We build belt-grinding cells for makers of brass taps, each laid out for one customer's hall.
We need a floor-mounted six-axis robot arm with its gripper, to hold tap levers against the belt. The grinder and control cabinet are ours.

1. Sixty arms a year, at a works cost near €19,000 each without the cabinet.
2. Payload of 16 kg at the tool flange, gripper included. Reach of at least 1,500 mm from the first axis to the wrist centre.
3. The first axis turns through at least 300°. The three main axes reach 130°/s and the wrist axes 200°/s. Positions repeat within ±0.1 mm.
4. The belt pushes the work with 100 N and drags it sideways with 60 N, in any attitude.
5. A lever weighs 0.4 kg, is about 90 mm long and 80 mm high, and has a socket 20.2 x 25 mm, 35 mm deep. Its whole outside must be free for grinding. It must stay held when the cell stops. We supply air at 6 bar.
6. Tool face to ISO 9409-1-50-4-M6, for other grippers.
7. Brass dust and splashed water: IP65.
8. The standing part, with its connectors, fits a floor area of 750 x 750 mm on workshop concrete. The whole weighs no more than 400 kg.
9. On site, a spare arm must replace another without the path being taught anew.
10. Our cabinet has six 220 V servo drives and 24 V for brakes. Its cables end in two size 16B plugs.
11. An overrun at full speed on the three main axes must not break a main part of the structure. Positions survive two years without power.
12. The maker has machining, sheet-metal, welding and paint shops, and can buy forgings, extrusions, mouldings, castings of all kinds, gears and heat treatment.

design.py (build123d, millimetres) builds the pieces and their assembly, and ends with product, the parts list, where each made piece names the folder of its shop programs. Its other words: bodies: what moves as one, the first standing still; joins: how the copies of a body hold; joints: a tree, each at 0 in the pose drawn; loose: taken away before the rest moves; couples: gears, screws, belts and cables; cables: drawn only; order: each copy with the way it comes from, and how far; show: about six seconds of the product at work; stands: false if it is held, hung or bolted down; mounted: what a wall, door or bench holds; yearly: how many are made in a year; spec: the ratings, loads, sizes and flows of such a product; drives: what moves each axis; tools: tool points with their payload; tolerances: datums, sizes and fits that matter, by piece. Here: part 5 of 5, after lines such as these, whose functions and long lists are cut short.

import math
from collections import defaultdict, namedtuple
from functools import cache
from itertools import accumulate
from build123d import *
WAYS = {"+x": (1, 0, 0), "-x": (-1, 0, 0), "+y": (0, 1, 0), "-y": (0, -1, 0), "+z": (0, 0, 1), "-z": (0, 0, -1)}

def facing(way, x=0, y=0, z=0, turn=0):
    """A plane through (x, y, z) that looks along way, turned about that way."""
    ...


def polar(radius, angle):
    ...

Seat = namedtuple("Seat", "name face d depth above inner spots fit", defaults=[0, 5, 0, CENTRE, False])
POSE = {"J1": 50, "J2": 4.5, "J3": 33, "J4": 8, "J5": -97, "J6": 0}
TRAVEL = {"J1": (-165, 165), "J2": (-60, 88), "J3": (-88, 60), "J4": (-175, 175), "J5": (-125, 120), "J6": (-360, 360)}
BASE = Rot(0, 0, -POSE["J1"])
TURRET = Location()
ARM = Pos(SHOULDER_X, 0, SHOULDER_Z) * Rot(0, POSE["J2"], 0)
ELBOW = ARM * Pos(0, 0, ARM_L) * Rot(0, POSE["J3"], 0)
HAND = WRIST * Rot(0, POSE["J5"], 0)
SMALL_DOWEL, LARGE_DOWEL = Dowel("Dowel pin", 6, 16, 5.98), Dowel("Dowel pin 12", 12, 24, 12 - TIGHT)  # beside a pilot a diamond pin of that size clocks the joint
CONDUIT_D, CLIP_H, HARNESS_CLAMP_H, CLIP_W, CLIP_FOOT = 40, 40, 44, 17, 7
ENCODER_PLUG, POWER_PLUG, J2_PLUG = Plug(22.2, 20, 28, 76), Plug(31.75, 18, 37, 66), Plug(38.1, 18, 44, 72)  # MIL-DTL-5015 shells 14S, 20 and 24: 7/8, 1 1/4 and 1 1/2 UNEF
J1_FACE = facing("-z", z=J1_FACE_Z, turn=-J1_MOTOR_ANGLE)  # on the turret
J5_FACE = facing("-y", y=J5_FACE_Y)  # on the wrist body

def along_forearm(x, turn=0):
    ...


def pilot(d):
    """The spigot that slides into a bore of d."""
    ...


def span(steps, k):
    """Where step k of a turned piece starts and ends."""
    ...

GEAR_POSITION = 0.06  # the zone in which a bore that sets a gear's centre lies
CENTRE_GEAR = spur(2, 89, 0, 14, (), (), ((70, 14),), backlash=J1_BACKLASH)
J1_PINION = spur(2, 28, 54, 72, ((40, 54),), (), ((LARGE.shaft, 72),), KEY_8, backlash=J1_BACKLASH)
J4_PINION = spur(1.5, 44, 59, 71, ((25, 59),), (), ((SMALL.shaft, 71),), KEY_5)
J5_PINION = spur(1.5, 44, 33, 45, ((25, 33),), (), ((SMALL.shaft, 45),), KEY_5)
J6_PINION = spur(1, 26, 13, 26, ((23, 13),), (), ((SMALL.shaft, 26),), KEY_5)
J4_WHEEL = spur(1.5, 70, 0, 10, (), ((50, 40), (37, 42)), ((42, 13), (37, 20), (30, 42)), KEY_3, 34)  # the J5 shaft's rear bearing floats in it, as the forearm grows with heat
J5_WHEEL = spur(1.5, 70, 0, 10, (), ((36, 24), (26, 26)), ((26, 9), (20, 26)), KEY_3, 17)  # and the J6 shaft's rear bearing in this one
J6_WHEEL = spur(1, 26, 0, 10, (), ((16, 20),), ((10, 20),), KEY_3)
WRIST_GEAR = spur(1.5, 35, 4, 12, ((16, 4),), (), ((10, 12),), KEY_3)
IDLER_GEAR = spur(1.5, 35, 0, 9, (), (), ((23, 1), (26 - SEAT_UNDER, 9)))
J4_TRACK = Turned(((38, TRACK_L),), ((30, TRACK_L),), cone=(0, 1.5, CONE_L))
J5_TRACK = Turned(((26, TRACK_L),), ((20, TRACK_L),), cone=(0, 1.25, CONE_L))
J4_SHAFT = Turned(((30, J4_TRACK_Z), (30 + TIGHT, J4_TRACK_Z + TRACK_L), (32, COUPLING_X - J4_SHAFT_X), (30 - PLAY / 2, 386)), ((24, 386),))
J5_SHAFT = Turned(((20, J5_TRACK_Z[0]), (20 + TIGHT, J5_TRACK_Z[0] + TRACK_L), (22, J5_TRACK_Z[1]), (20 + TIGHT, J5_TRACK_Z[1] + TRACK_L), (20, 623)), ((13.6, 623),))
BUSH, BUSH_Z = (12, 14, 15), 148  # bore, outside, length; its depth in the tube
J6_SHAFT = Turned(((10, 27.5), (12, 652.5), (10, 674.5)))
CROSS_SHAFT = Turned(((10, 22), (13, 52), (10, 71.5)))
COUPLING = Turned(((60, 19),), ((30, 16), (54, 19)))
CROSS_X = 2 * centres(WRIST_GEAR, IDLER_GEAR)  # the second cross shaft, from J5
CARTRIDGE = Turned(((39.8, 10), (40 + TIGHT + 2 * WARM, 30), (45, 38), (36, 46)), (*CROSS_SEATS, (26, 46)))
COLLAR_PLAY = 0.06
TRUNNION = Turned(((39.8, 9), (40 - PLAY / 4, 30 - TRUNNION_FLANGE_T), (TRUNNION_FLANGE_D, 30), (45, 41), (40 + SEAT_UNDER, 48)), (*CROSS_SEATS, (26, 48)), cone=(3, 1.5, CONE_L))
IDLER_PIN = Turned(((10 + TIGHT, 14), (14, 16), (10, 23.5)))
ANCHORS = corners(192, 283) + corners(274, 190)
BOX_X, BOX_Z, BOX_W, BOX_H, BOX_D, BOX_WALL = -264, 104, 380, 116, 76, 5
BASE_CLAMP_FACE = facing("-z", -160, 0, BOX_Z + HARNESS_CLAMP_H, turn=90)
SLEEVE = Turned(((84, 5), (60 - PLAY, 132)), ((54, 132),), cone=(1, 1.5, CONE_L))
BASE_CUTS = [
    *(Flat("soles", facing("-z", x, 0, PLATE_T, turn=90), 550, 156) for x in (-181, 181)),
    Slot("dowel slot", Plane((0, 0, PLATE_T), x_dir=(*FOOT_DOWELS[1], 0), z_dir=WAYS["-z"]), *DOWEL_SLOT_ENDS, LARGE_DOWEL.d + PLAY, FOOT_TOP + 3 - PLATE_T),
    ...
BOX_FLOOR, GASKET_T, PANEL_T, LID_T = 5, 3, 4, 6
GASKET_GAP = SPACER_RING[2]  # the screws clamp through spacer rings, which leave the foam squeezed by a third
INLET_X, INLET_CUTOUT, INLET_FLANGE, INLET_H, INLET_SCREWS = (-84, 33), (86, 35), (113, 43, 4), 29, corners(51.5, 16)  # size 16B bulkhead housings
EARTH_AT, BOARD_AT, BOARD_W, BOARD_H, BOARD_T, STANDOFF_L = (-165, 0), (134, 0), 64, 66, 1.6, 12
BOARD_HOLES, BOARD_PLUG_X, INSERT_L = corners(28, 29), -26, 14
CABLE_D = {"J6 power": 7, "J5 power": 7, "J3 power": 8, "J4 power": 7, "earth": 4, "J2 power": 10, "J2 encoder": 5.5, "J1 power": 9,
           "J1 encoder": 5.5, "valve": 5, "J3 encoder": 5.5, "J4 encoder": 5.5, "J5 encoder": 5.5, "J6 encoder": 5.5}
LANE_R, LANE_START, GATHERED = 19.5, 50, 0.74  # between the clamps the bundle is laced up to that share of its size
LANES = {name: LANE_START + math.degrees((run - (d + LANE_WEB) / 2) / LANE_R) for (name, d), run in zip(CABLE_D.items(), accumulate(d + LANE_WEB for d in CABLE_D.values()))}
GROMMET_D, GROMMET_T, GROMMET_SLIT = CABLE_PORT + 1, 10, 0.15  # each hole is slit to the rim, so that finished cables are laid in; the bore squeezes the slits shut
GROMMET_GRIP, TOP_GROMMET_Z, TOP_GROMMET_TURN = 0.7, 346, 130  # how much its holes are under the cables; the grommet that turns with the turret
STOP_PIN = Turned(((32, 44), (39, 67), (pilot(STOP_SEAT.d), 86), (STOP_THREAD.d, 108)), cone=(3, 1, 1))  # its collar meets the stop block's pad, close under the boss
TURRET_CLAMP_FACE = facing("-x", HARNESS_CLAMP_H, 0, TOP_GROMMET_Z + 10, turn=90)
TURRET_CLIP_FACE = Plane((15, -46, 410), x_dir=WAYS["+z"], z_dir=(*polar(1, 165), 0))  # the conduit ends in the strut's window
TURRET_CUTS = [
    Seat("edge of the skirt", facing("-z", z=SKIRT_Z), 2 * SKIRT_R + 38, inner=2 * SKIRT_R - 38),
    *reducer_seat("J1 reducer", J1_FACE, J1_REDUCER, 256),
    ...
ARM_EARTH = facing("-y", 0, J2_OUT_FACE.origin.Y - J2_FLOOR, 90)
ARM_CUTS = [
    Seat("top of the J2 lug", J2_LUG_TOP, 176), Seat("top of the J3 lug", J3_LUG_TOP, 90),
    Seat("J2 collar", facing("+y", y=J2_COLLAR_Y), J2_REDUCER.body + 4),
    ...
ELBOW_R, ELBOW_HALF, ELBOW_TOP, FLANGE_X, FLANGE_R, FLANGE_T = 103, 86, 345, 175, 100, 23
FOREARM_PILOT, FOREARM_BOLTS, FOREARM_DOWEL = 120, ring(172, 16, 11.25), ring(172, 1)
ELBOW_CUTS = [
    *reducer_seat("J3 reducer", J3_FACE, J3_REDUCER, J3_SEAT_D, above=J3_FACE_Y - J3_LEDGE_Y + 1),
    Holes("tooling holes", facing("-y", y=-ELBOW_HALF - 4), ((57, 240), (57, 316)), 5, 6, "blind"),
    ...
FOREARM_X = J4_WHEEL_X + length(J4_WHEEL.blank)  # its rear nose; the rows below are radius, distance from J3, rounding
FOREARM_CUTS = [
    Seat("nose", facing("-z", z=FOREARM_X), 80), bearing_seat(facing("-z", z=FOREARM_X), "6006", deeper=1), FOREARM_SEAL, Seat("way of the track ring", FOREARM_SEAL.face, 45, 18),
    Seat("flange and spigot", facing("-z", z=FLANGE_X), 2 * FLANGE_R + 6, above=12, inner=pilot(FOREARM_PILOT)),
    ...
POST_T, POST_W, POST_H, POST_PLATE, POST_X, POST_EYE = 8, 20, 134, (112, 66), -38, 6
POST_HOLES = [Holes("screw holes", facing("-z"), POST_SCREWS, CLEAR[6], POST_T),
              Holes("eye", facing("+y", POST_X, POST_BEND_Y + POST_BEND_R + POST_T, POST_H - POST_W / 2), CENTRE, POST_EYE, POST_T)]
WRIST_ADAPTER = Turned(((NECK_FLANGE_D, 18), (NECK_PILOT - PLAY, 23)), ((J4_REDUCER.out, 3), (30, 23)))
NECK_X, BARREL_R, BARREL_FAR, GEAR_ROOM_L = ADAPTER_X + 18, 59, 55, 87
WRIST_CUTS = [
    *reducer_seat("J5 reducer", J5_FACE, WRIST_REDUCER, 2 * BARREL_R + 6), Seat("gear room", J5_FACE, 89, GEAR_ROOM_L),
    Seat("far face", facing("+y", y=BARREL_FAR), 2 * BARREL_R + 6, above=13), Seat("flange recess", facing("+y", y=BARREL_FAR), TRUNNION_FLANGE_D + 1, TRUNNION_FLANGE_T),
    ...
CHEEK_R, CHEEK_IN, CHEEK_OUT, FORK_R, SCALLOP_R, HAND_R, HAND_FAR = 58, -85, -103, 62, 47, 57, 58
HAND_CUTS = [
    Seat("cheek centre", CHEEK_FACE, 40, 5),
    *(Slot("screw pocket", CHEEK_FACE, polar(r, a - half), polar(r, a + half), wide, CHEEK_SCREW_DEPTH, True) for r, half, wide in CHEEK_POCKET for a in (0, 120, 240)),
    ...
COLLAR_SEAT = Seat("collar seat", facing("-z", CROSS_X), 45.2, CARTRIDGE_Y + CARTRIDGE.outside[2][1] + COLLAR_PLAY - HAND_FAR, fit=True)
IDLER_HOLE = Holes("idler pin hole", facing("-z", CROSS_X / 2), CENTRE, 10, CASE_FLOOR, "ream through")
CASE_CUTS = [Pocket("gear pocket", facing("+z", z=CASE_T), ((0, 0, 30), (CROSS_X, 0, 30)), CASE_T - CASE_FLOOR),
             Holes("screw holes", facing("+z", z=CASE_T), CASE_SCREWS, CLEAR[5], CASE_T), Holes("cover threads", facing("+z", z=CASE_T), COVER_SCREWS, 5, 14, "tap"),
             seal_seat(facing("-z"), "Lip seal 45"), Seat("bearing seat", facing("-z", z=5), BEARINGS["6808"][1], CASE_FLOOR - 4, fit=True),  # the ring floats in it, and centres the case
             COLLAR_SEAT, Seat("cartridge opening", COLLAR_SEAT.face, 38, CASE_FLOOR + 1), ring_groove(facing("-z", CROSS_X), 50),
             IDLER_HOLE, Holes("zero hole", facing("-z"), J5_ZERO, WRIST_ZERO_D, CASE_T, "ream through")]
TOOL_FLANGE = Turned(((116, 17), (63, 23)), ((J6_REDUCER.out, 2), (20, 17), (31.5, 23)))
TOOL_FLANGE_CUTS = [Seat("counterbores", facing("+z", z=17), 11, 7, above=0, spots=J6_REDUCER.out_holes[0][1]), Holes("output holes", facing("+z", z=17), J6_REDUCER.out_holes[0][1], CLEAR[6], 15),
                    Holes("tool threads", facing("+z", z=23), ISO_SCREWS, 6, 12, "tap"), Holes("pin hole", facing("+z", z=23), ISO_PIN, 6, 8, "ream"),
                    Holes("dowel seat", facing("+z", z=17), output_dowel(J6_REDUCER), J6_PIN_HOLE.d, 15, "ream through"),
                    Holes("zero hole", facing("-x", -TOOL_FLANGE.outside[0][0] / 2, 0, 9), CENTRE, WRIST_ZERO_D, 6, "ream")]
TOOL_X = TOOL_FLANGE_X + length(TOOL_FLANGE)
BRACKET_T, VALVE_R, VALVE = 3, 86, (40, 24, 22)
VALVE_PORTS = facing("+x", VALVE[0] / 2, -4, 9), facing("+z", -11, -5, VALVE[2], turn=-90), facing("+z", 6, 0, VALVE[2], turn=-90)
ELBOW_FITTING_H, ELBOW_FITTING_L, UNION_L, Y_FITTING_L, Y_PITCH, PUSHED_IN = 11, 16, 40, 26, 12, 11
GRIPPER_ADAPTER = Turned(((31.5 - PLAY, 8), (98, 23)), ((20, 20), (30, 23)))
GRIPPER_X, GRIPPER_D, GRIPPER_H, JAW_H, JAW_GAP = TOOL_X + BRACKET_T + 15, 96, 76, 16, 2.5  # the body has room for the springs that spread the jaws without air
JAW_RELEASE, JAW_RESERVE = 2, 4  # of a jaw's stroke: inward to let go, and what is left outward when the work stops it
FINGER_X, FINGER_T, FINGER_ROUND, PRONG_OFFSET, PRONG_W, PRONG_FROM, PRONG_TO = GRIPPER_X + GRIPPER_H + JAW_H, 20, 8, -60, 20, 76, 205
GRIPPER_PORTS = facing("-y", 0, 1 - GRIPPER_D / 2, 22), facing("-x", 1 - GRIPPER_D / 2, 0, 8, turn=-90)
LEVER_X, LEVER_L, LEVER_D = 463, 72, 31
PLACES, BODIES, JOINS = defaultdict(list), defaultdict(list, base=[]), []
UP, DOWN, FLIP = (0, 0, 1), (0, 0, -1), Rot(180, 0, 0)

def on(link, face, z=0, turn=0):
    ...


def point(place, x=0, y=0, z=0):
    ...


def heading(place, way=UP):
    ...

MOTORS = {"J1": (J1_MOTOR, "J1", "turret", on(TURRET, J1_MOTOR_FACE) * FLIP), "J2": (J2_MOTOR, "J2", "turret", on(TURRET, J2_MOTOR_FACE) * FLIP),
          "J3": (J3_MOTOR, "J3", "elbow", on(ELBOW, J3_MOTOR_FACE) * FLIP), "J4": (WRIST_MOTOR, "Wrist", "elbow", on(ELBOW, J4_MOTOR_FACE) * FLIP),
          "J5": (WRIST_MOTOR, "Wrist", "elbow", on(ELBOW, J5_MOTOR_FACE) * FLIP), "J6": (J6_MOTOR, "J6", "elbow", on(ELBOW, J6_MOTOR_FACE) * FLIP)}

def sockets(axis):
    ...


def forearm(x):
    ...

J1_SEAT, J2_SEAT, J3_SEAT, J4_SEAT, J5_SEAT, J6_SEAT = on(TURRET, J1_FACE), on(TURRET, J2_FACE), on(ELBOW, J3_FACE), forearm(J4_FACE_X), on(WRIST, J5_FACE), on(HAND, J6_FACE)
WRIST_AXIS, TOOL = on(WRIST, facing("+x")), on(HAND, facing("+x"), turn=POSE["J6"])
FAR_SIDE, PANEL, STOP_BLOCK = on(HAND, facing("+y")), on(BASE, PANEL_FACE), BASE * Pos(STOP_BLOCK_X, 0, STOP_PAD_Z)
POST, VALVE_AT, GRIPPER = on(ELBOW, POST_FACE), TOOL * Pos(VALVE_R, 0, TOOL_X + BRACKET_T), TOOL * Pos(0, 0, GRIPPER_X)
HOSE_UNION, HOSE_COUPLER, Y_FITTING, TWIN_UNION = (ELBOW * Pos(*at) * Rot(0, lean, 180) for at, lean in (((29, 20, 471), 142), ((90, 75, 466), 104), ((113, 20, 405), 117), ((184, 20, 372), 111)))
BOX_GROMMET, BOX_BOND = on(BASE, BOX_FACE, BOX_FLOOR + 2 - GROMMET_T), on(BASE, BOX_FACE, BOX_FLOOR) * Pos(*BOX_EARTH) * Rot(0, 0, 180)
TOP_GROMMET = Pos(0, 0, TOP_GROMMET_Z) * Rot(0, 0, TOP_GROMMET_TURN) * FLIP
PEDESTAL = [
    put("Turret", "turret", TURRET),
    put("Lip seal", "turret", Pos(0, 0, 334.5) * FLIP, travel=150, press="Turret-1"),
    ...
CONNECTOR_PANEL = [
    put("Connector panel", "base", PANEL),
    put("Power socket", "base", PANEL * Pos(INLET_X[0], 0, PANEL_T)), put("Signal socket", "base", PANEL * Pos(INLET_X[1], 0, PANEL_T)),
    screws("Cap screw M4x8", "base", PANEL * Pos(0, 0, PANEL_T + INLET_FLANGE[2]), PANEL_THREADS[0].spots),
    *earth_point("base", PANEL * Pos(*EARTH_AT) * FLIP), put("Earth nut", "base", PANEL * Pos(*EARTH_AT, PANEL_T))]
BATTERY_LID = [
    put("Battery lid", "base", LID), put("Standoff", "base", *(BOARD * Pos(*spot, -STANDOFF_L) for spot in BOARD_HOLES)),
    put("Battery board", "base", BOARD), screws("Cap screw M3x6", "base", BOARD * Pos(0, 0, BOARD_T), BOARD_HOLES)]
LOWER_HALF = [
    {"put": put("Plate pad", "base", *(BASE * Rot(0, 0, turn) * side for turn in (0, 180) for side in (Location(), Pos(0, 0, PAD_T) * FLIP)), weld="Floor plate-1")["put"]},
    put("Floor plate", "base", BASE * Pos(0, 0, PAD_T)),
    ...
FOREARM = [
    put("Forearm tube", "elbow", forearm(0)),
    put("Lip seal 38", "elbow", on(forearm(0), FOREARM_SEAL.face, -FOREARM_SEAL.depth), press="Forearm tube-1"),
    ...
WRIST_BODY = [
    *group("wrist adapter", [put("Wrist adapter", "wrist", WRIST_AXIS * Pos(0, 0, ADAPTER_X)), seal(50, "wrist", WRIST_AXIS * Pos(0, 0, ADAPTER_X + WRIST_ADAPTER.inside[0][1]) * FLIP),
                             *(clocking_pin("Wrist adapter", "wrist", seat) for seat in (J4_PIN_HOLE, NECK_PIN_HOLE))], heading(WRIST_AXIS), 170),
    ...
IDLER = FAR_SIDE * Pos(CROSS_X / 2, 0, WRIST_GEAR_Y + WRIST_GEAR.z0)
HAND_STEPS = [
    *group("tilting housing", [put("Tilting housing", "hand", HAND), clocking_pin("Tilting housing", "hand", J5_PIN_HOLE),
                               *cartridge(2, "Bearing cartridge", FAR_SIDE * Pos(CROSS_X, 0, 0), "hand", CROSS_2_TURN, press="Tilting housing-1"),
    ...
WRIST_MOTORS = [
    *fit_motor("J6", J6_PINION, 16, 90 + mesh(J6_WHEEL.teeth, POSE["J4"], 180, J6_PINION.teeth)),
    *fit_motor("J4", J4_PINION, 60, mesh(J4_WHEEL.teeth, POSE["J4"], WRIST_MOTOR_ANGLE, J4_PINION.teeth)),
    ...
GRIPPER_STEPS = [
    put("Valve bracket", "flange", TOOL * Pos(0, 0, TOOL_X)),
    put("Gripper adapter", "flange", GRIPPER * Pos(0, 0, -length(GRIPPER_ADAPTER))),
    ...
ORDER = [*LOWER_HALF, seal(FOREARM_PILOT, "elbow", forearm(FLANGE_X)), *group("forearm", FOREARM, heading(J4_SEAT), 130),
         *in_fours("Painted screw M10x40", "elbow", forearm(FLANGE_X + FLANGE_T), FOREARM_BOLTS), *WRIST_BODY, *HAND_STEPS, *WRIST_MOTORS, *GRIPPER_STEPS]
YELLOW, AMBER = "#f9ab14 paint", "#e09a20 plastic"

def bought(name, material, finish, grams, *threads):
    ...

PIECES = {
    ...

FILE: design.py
    "Dowel pin 12": bought("hardened dowel pin ISO8734 12 m6 x 24", "bearing steel", "bright steel", 21),
    **{f"Diamond pin {pin.d}": bought(f"hardened diamond locating pin {pin.d} x {pin.long}, shank m6, head g6", "bearing steel", "bright steel", grams) for pin, grams in ((SMALL_DOWEL, 3), (LARGE_DOWEL, 18))},
    "Floor anchor": bought("concrete screw anchor 12 with flanged head", "steel", "zinc steel", 60),
    "Set screw": {"bought": "ISO4026 M4x8, thread lock"},
    **{name: {"bought": f"ISO4762 {name.split()[2]}, class 12.9, thread lock", "finish": YELLOW if "Painted" in name else "blackened steel"} for name in PLACES if " screw M" in name},
    "Cap screw M6x16": {"bought": "ISO4762 M6x16, class 8.8, zinc plated", "finish": "zinc steel"}}  # the earth screws go in dry

# ================================================================ Cables
def via(body, link, at, way):
    return [body, point(link, *at), heading(link, tuple(Vector(way).normalized()))]


def routed(body, link, *turns):
    """Points and directions along a run of straight legs, whose corners are rounded as widely as the legs allow."""
    turns = [Vector(p) for p in turns]
    legs = [b - a for a, b in zip(turns, turns[1:])]
    share = [leg.length / (2 if 0 < k < len(legs) - 1 else 1) for k, leg in enumerate(legs)]
    stations = [(turns[0], legs[0])]
    for k, corner in enumerate(turns[1:-1]):
        stations += [(corner + leg.normalized() * side * min(share[k:k + 2]), leg) for side, leg in zip((-1, 1), legs[k:k + 2])]
    stations.append((turns[-1], legs[-1]))
    return [via(body, link, tuple(at), way) for (at, way), (following, _) in zip(stations, stations[1:] + stations[:1]) if (following - at).length > 0.5]


def strand(stations, name, side, share=1):
    """One cable of the bundle, in its lane; side is the bundle's x axis at the first station."""
    (u, v), side, out = polar(share * LANE_R, LANES[name]), Vector(side), []
    for body, at, way in stations:
        if out:  # the bundle bends without twisting
            mean = (Vector(out[-1][2]) + Vector(way)).normalized()
            side -= mean * 2 * side.dot(mean)
        out.append([body, [round(c, 2) for c in Vector(at) + side * u + side.cross(Vector(way)) * v], way])
    return out


def from_socket(name, onward=()):
    """From a socket through both clamps and the loop between them, and onward from the turret."""
    (u, v), low, high = polar(LANE_R, LANES[name]), heading(BOX_GROMMET, WAYS["+x"]), heading(TOP_GROMMET, WAYS["+x"])
    module = INLET_X[0] + 36 if name == "earth" or "power" in name else INLET_X[1] - 20
    entry, inward = strand(ENTRY, name, low), Vector(heading(PANEL, DOWN)) * 23
    start, port = Vector(point(PANEL, module + 0.6 * u, 0.6 * v, PANEL_T - INSERT_L)), Vector(entry[0][1])
    return [*routed("base", Location(), start, start + inward, port - inward, port)[:-1], *entry, *strand(LOOP, name, low, GATHERED)[1:],
            *strand(RISER, name, high), *strand([RISER[-1], *onward], name, high, GATHERED)[1:]]


def motor_cable(axis, kind):
    """From a socket at the base to a motor's plug; kind is 0 for power and brake, 1 for the encoder."""
    (motor, _, body, _), name = MOTORS[axis], f"{axis} {('power', 'encoder')[kind]}"
    link, plug, long = TURRET if body == "turret" else ELBOW, sockets(axis)[kind], (motor.plug, ENCODER_PLUG)[kind].long
    trunk = from_socket(name, () if body == "turret" else CONDUIT)
    _, end, way = trunk[-1]
    turns = [end, Vector(end) + Vector(way) * 32, *(point(link, *p) for p in TAILS[axis][kind]), point(plug, z=long + (30, 22)[kind]), point(plug, z=long)]
    return {"d": CABLE_D[name], "finish": "black rubber", "through": trunk[:-1] + routed(body, Location(), *turns)}


def coil(body, start, end, turns):
    axis, long = Plane(start, z_dir=Vector(end) - Vector(start)).location, math.dist(start, end)
    return [via(body, axis, (*polar(COIL_R, 120 * k), long * k / (3 * turns)), (*polar(2 * math.pi * COIL_R, 120 * k + 90), long / turns)) for k in range(3 * turns)]


def into(fitting, x=0):
    return [via("elbow", fitting, (x, 0, z), UP) for z in (0, PUSHED_IN)]


def out_of(fitting, long, x=0):
    return [via("elbow", fitting, (x, 0, z), UP) for z in (long - PUSHED_IN, long)]


def mouth(port, way=1):
    return via("flange", port, (ELBOW_FITTING_L, 0, ELBOW_FITTING_H), (way, 0, 0))


def wrist_loop(aside=0):
    """The slack loop in which the gripper's tube and lead pass the three wrist joints."""
    return [via("elbow", ELBOW, (519, 55, 118 - aside), (0.6, -0.7, -0.4)), via("hand", HAND, (149, -95 - aside, 40), (1, 0.2, -0.25)), via("flange", TOOL, (66, 55, 343 - aside), (1, -0.6, 0))]


def cable(d, finish, *stations):
    return {"d": d, "finish": finish, "through": list(stations)}


# The harness is made up and tested on the bench. Its base ends are the sockets' keyed modules of 34 x 15, which pass sleeve and port one by one and clip into their frames.
ENTRY = [via("base", BOX_GROMMET, (0, 0, GROMMET_T), DOWN), via("base", BASE, (BASE_CLAMP_FACE.origin.X + GROMMET_T / 2, 0, BOX_Z), WAYS["+x"])]
LOOP_Z = 62
LOOP = routed("base", BASE, (-150, 0, BOX_Z), (-75, 0, BOX_Z), (-75, -165, LOOP_Z), (140, -165, LOOP_Z), (140, 160, LOOP_Z), (0, 160, LOOP_Z), (0, 0, LOOP_Z), (0, 0, 290))
RISER = [via("turret", TURRET, (0, 0, z), UP) for z in (TOP_GROMMET_Z - GROMMET_T, TURRET_CLAMP_FACE.origin.Z + GROMMET_T / 2)]
CONDUIT = [*(via("turret", on(TURRET, TURRET_CLIP_FACE), (0, y, CLIP_H), WAYS["-y"]) for y in (CLIP_W / 2, -CLIP_W / 2)),
           via("turret", TURRET, (-72, -135, 400), (0, -1, -0.2)), via("turret", TURRET, (40, -205, 341), (1, 0, 0)),
           *(via("lower arm", ARM, (0, -148, z), UP) for z in (45, 190)), via("lower arm", ARM, (0, -152, 530), UP), via("lower arm", ARM, (0, -152, 615), UP), via("lower arm", ARM, (-8, -152, 690), UP),
           via("elbow", ELBOW, (67, -152, 115), (1, 0, 0)), via("elbow", ELBOW, (193, -62, 74), (0, 1, 0)), via("elbow", ELBOW, (193, -10, 74), (0, 1, 0))]
LOWER_CONDUIT, UPPER_CONDUIT = CONDUIT[:6], CONDUIT[6:]  # both end inside the lower arm
TAILS = {"J1": (((-150, 0, 378), (-262, 20, 460)), ((-150, -8, 388), (-262, 26, 490))),
         "J2": (((14, 80, 440),), ((22, 110, 430),)),
         "J3": ((), ((204, 104, 58),)),
         "J4": (((193, 118, 70), (16, 122, 190), (16, 104, 330), (12, -10, 335), (14, -42, 439)), ((193, 128, 66), (6, 130, 200), (4, 112, 338), (0, 0, 345), (-30, -14, 440))),
         "J5": (((193, 110, 80), (26, 112, 186), (26, 100, 330), (14, 42, 439)), ((193, 138, 76), (16, 140, 205), (-8, 104, 345), (-40, 70, 436))),
         "J6": (((193, 150, 80), (60, 180, 150)), ((193, 170, 70), (-20, 190, 120)))}
COIL_R, COIL = 20, ((650, 135, 1375), (680, 160, 1215), (780, 160, 888), (969, 160, 459), (1084, 160, 279), (1200, 160, 157), (1410, 160, 70))
ORANGE, EARTH = "#e8532a plastic", "#7fae2a plastic"
# The cabinet, which holds the breakers and the fuses of its rails, is left out; the cables end at the two sockets of the connector box.
# Its stop circuit has two channels, cuts the drives' supply and lets the brakes fall. The arm has no guards of its own: it works behind a fence whose gate lies in that circuit.
# Supply rails:
#   220 V three-phase from six servo drives, by the power socket; rated and peak amperes: J1 9.5 and 28, J2 13 and 39, J3 6 and 18, J4 and J5 2.8 and 8.4, J6 2.1 and 6.3
#   24 V for the brakes from the drives' brake outputs, by the power socket: 0.9 A each for J1 to J3, 0.35 A each for J4 to J6
#   5 V, 0.1 A each, for the encoders from the drives, and 24 V, 0.04 A, for the gripper's valve from a digital output, by the signal socket
#   3.4 V, 0.2 mA, from the battery board, which keeps the encoders' turn counts for 1000 days; it joins the six encoder cables behind the signal socket
# Each motor has one cable for its phases, earth and brake, and one for its encoder and thermal protector; phases are ETFE cores of 2.5 mm2 for J2, 1.5 for J1, 1 for J3 and 0.5 for the wrist.
# The power socket's earth also goes to the panel, to the box and base, and by a core of its own to the lower arm. The cables of J3 to J6 and the valve's lead run in the conduit.
# Air at 6 bar comes by the coiled hose to the Y fitting. One branch is the clear tube to the valve, the other goes back to the cell by the straight hose.
CABLES = [
    *(motor_cable(axis, kind) for axis in MOTORS for kind in (0, 1)),
    *(cable(CONDUIT_D, "black rubber", *stations) for stations in (LOWER_CONDUIT, UPPER_CONDUIT)),
    cable(CABLE_D["earth"], EARTH, *from_socket("earth", LOWER_CONDUIT), *routed("lower arm", on(ARM, ARM_EARTH), (44, 100, 26), (44, 70, 26), (44, 0, 3.5), (18, 0, 3.5))),
    cable(CABLE_D["earth"], EARTH, *routed("base", BOX_BOND, (18, 0, 3.5), (50, 0, 5), (50, 0, BOX_D + GASKET_GAP + PANEL_T - INSERT_L - BOX_FLOOR))),
    cable(CABLE_D["valve"], "light grey rubber", *from_socket("valve", CONDUIT)[:-1], *routed("elbow", ELBOW, (193, -10, 74), (193, 112, 74), (215, 112, 190), (420, 72, 200)), *wrist_loop(7),
          *routed("flange", VALVE_AT, (22, 45, 70), (0, 45, 10), (0, VALVE[1] / 2, 10))),
    cable(CABLE_D["earth"], EARTH, *routed("base", PANEL, (EARTH_AT[0] + 18, 0, -3.3), (-136, 0, -14), (-132, 0, -45), (INLET_X[0], 0, -45), (INLET_X[0], 0, PANEL_T - INSERT_L))),
    cable(3, "red plastic", *routed("base", PANEL, (BOARD_AT[0] + BOARD_PLUG_X, 0, PANEL_T + GASKET_GAP - STANDOFF_L - BOARD_T), (BOARD_AT[0] + BOARD_PLUG_X, 0, -62), (65, 0, -62), (65, 0, PANEL_T - INSERT_L))),
    cable(6, "clear", *out_of(TWIN_UNION, Y_FITTING_L, Y_PITCH / 2), via("elbow", ELBOW, (400, 75, 308), (1, 0, -1)), *wrist_loop(), mouth(on(VALVE_AT, VALVE_PORTS[0]), -1)),
    cable(8, ORANGE, *out_of(TWIN_UNION, Y_FITTING_L, -Y_PITCH / 2), via("elbow", TURRET, (722, 100, 1140), (0.25, 0.15, -1)), via("base", TURRET, (923, 120, 387), (0.8, 0, -0.7)),
          via("base", TURRET, (1134, 110, 310), (1, 0, -0.3)), via("base", TURRET, (1226, 90, 147), (0, -0.2, -1)), via("base", TURRET, (1195, 130, 6), (0.2, 1, 0)), via("base", TURRET, (1380, 220, 95), (1, 0, 0.5))),
    *(cable(6, "#e6cf7a plastic", *out_of(Y_FITTING, Y_FITTING_L, x), *into(TWIN_UNION, x)) for x in (-Y_PITCH / 2, Y_PITCH / 2)),
    cable(8, ORANGE, *out_of(HOSE_UNION, UNION_L), *into(Y_FITTING)),
    cable(8, "clear", *(via("elbow", HOSE_COUPLER, (0, 0, z), DOWN) for z in (PUSHED_IN, 0)), via("elbow", ELBOW, (24, 46, 494), (-0.2, -1, 0)), *into(HOSE_UNION)),
    cable(8, ORANGE, *out_of(HOSE_COUPLER, UNION_L), via("elbow", ELBOW, (172, 95, 425), (0.3, 0.3, -1)),
          *(station for k, turns in enumerate((2, 4, 7, 4, 3, 4)) for station in coil("elbow" if k < 2 else "base", COIL[k], COIL[k + 1], turns))),
    cable(6, "clear", mouth(on(VALVE_AT, VALVE_PORTS[1])), mouth(on(GRIPPER, GRIPPER_PORTS[0]), -1)),
    cable(6, "clear", mouth(on(VALVE_AT, VALVE_PORTS[2])), via("flange", TOOL, (17, -86, 211), (-1, 0, 0)), mouth(on(GRIPPER, GRIPPER_PORTS[1]), -1)),
    cable(3, "clear", via("elbow", POST, (POST_X, 60, POST_H - POST_W / 2), (0, -1, 0)), via("elbow", POST, (POST_X, 42, POST_H - POST_W / 2), (0, -1, 0)),
          via("elbow", ELBOW, (24, 30, 486), (-1, 0, 0)), via("elbow", ELBOW, (-75, 20, 476), (-1, 0, -0.1)))]  # the tie that hangs the hoses on the post


# ================================================================ Joints
def hinge(name, carrier, body, place, way=UP):
    joint = {"name": name, "type": "hinge", "on": carrier, "moves": body, "at": point(place), "axis": heading(place, way)}
    return {**joint, "range": [end - POSE[name] for end in TRAVEL[name]]} if name in TRAVEL else joint


def geared(follows, drive, ratio, follower, driver, **words):
    return {"follows": follows, "drive": drive, "ratio": ratio, "between": [follower, driver], **words}


def drive(axis, motor, copy, rated, peak, speed, **words):
    return {"joint": axis, "by": [f"{motor} motor stator-{copy}", f"{motor} motor rotor-{copy}"], "rated": rated, "peak": peak, "speed": speed, "brake": True, **words}


def bores(cuts, *located):
    """Pilot bores and seal seats are H7; a bearing's seat is drawn at the middle of its band. The bores named in located set the centres of gears."""
    return [{"at": point(cut.face.location, z=-min(2, cut.depth / 2)), "d": cut.d, "size": "JS7" if cut.d % 1 > 0.9 else "H7", **({"position": GEAR_POSITION} if cut.name.startswith(located) else {})}
            for cut in cuts if isinstance(cut, Seat) and cut.fit]


def lands(size, steps, *numbers, **words):
    """Steps of a turned piece; js and JS are drawn at the middle of their band."""
    return [{"at": [0, 0, sum(span(steps, k)) / 2], "d": steps[k][0], "size": size, **words} for k in numbers]


def reamed(holes, **words):
    return [{"at": point(holes.face.location, *spot, -2), "d": holes.d, "size": "H7", **words} for spot in holes.spots]


def placed(within, *points):
    return [{"at": list(at), "place": within} for at in points]


def seated(face, radius, depth=3):
    """Datums: a face, and the bore in its middle."""
    return [point(face.location, radius), point(face.location, z=-depth)]


def fits(*features, datums=None):
    return {"general": "ISO 2768-mK", **({"datums": datums} if datums else {}), "features": sum(features, [])}


GEARS = {"Centre gear": CENTRE_GEAR, "J1 pinion": J1_PINION, "J4 pinion": J4_PINION, "J5 pinion": J5_PINION, "J6 pinion": J6_PINION,
         "J4 gear": J4_WHEEL, "J5 gear": J5_WHEEL, "J6 gear": J6_WHEEL, "Wrist gear": WRIST_GEAR}
TRACK_RA, COLLAR_R = 0.4, 21.5

TOLERANCES = {
    "Base": fits(bores(BASE_CUTS)),
    "Cable sleeve": fits(lands("js6", SLEEVE.outside, 1, ra=TRACK_RA)),
    "Stop pin": fits(lands("js7", STOP_PIN.outside, 2)),
    "Turret": fits(bores(TURRET_CUTS, "J1 motor", "grommet"), datums=seated(J1_FACE, 120)),
    "Lower arm": fits(bores(ARM_CUTS)),
    "Elbow housing": fits(bores(ELBOW_CUTS, "J4 motor", "J5 motor", "J6 motor"), datums=seated(along_forearm(FLANGE_X), 70)),
    "Forearm tube": fits(bores(FOREARM_CUTS), [{"at": [0, 0, FLANGE_X - 2], "d": pilot(FOREARM_PILOT), "size": "js6"}]),
    **{name: fits(lands("H7", gear.blank.inside, *range(len(gear.blank.inside))), datums=seated(facing("-z"), -gear.bore / 2 - 2) if "pinion" in name else None) for name, gear in GEARS.items()},
    "J4 shaft": fits(lands("js5", J4_SHAFT.outside, 0, 1, 3)),
    "J5 shaft": fits(lands("js5", J5_SHAFT.outside, 0, 1, 3, 4), [{"at": [0, 0, BUSH_Z + BUSH[2] / 2], "d": BUSH[1], "size": "H7"}]),
    "J6 shaft": fits(lands("js5", J6_SHAFT.outside, 0, 2)),
    **{name: fits(lands("H6", track.inside, 0), lands("h8", track.outside, 0, ra=TRACK_RA)) for name, track in (("J4 track ring", J4_TRACK), ("J5 track ring", J5_TRACK))},
    "J4 coupling": fits(lands("H7", COUPLING.inside, 0, 1)),
    "Wrist adapter": fits(lands("js6", WRIST_ADAPTER.outside, 1), lands("H7", WRIST_ADAPTER.inside, 0)),
    "Wrist body": fits(bores(WRIST_CUTS, "trunnion"), datums=seated(J5_FACE, 52)),
    "Tilting housing": fits(bores(HAND_CUTS), placed(COLLAR_PLAY / 3, (CROSS_X, BARREL_FAR, COLLAR_R)), datums=[[CROSS_X, HAND_FAR, 30], [CROSS_X, BARREL_FAR - 5, 0]]),
    "Gear case": fits(bores(CASE_CUTS, "collar"), reamed(IDLER_HOLE, position=GEAR_POSITION), placed(COLLAR_PLAY / 3, (CROSS_X, COLLAR_R, COLLAR_SEAT.depth)), datums=seated(facing("-z"), 35, 10)),
    "Trunnion": fits(lands("js5", TRUNNION.outside, 1, 4), lands("h8", TRUNNION.outside, 3, ra=TRACK_RA), lands("JS6", TRUNNION.inside, 0), lands("H6", TRUNNION.inside, 2)),
    "Bearing cartridge": fits(lands("js5", CARTRIDGE.outside, 1), lands("JS6", CARTRIDGE.inside, 0), lands("H6", CARTRIDGE.inside, 2),
                              placed(COLLAR_PLAY / 3, (COLLAR_R, 0, CARTRIDGE.outside[2][1])), datums=[[COLLAR_R, 0, CARTRIDGE.outside[1][1]], [0, 0, 4]]),
    "Cross shaft": fits(lands("js5", CROSS_SHAFT.outside, 0, 2)),
    "Idler gear": fits(lands("JS6", IDLER_GEAR.blank.inside, 1)),
    "Idler pin": fits(lands("js5", IDLER_PIN.outside, 0, 2)),
    "Tool flange": fits(lands("h8", TOOL_FLANGE.outside, 1), lands("H7", TOOL_FLANGE.inside, 0, 2), reamed(TOOL_FLANGE_CUTS[3])),  # ISO 9409-1
    "Gripper adapter": fits(lands("js7", GRIPPER_ADAPTER.outside, 0), lands("H7", GRIPPER_ADAPTER.inside, 1))}

product = {
    "name": "Six-axis grinding robot arm",
    "yearly": 60,
    "pieces": PIECES,
    "bodies": BODIES,
    "joins": JOINS,
    "tolerances": TOLERANCES,
    "joints": [
        hinge("J1", "base", "turret", J1_SEAT, DOWN), hinge("J2", "turret", "lower arm", J2_SEAT, DOWN), hinge("J3", "lower arm", "elbow", J3_SEAT, DOWN),
        hinge("J4", "elbow", "wrist", J4_SEAT), hinge("J5", "wrist", "hand", FAR_SIDE), hinge("J6", "hand", "flange", J6_SEAT),
        *({"name": jaw, "type": "slide", "on": "flange", "moves": jaw, "at": point(GRIPPER, z=GRIPPER_H), "axis": heading(TOOL, (0, side, 0)), "range": [-JAW_RELEASE, JAW_RESERVE]}
          for jaw, side in (("near jaw", 1), ("far jaw", -1))),
        {"name": "work", "type": "slide", "on": "flange", "moves": "work", "at": point(TOOL, PRONG_OFFSET, 0, LEVER_X), "axis": heading(TOOL), "range": [0, LEVER_L], "loose": True},  # it only sticks on the prongs
        *(hinge(f"{axis} rotor", body, f"{axis} rotor", place) for axis, (_, _, body, place) in MOTORS.items()),
        hinge("J1 input", "turret", "J1 input", J1_SEAT), hinge("J4 shaft", "elbow", "J4 shaft", forearm(FOREARM_X)),
        hinge("J5 input", "wrist", "J5 input", J5_SEAT), hinge("J5 shaft", "elbow", "J5 shaft", WRIST_AXIS),
        hinge("J6 input", "hand", "J6 input", J6_SEAT), hinge("cross shaft 2", "hand", "cross shaft 2", FAR_SIDE * Pos(CROSS_X, 0, 0)), hinge("idler", "hand", "idler", IDLER),
        hinge("cross shaft 1", "hand", "cross shaft 1", FAR_SIDE), hinge("J6 shaft", "elbow", "J6 shaft", WRIST_AXIS)],
    "couples": [
        geared("J1 input", "J1", -36.75, "J1 reducer input-1", "J1 reducer output-1", unit=True),
        geared("J1 rotor", "J1 input", -CENTRE_GEAR.teeth / J1_PINION.teeth, "J1 pinion-1", "Centre gear-1"),
        geared("J2 rotor", "J2", -121, "J2 reducer input-1", "J2 reducer output-1", unit=True),
        geared("J3 rotor", "J3", 121, "J3 reducer input-1", "J3 reducer output-1", unit=True),
        geared("J4 shaft", "J4", -50, "J4 reducer input-1", "J4 reducer output-1", unit=True),
        geared("J4 rotor", "J4 shaft", -J4_WHEEL.teeth / J4_PINION.teeth, "J4 pinion-1", "J4 gear-1"),
        geared("J5 input", "J5", 50, "Wrist reducer input-1", "Wrist reducer output-1", unit=True),
        geared("J5 shaft", "J5 input", 1, "J5 bevel pinion-1", "J5 bevel wheel-1"),
        geared("J5 rotor", "J5 shaft", -J5_WHEEL.teeth / J5_PINION.teeth, "J5 pinion-1", "J5 gear-1"),
        geared("J6 input", "J6", -80, "J6 reducer input-1", "J6 reducer output-1", unit=True),
        geared("cross shaft 2", "J6 input", -1, "J6 bevel gear-3", "J6 bevel gear-4"),
        geared("idler", "cross shaft 2", -1, "Idler gear-1", "Wrist gear-2"),
        geared("cross shaft 1", "idler", -1, "Wrist gear-1", "Idler gear-1"),
        geared("J6 shaft", "cross shaft 1", 1, "J6 bevel gear-1", "J6 bevel gear-2"),
        geared("J6 rotor", "J6 shaft", -1, "J6 pinion-1", "J6 gear-1")],
    # Torques are the motor's through the gearing (efficiency 0.8 to 0.85, wrist 0.63 to 0.7), or the reducer's rating where that is less.
    # J2 gives its peak only in an emergency stop, 4200 of the 4900 N m that J1's main bearing then bears; the controller's ramps keep that bearing under 2450 N m in work.
    # J6 turns with J4 as well as with J5, and one piston moves both jaws together
    "drives": [
        drive("J1", "J1", 1, 670, 2000, 148), drive("J2", "J2", 1, 1470, 3900, 148), drive("J3", "J3", 1, 412, 1030, 148),
        drive("J4", "Wrist", 1, 70, 200, 222), drive("J5", "Wrist", 2, 51, 98, 222, **{"with": "J4"}), drive("J6", "J6", 1, 30, 85, 222, **{"with": "J5"}),
        *({"joint": jaw, "by": ["Gripper body-1", f"Gripper jaw-{k}"], "rated": 500, "peak": 560, "speed": 20} for k, jaw in ((1, "near jaw"), (2, "far jaw")))],
    "tools": [{"on": "Tool flange-1", "at": point(TOOL, z=TOOL_X), "payload_kg": 16}],
    "cables": CABLES,
    "order": ORDER,
    "show": [{"move": {"J2": -14, "J3": 4, "J5": 25}, "seconds": 0.7},
             {"move": {"J1": -50, "J2": 22, "J3": -28, "J4": -8, "J5": 155, "J6": 90}, "seconds": 1.8},
             {"move": {"near jaw": -JAW_RELEASE, "far jaw": -JAW_RELEASE}, "seconds": 0.25}, {"move": {"near jaw": 0, "far jaw": 0}, "seconds": 0.25},
             {"move": {"J1": 0, "J2": 0, "J3": 0, "J4": 0, "J5": 0, "J6": 0}, "seconds": 1.8},
             {"move": {"J1": 14, "J2": 5, "J3": -9, "J4": 35, "J5": 10, "J6": -50}, "seconds": 0.8},
             {"move": {"J1": -14, "J2": 4, "J3": -7, "J4": -35, "J5": 8, "J6": 50}, "seconds": 1},
             {"move": {"J1": 0, "J2": 0, "J3": 0, "J4": 0, "J5": 0, "J6": 0}, "seconds": 0.7}],
    "stands": False,
    "mounted": ["Floor plate-1", *(f"Floor anchor-{k + 1}" for k in range(len(ANCHORS)))],
    # The watts are the mean draw. The loads are the belt's push and drag on the work, and a hand's pull on the hose post.
    "spec": {"grams": 325000, "volts": 220, "watts": 2000, "ip": 65, "mates": [["Tool flange-1", "PCD 50"]],
             "loads": [*({"on": "Near finger-1", "newtons": newtons, "way": heading(TOOL, WAYS[way]), "at": point(TOOL, PRONG_OFFSET, -JAW_GAP - FINGER_T / 2, LEVER_X + 20)} for newtons, way in ((100, "+x"), (60, "+y"))),
                       {"on": "Hose post-1", "newtons": 150, "way": heading(POST, WAYS["+y"]), "at": point(on(POST, POST_HOLES[1].face))}]}}
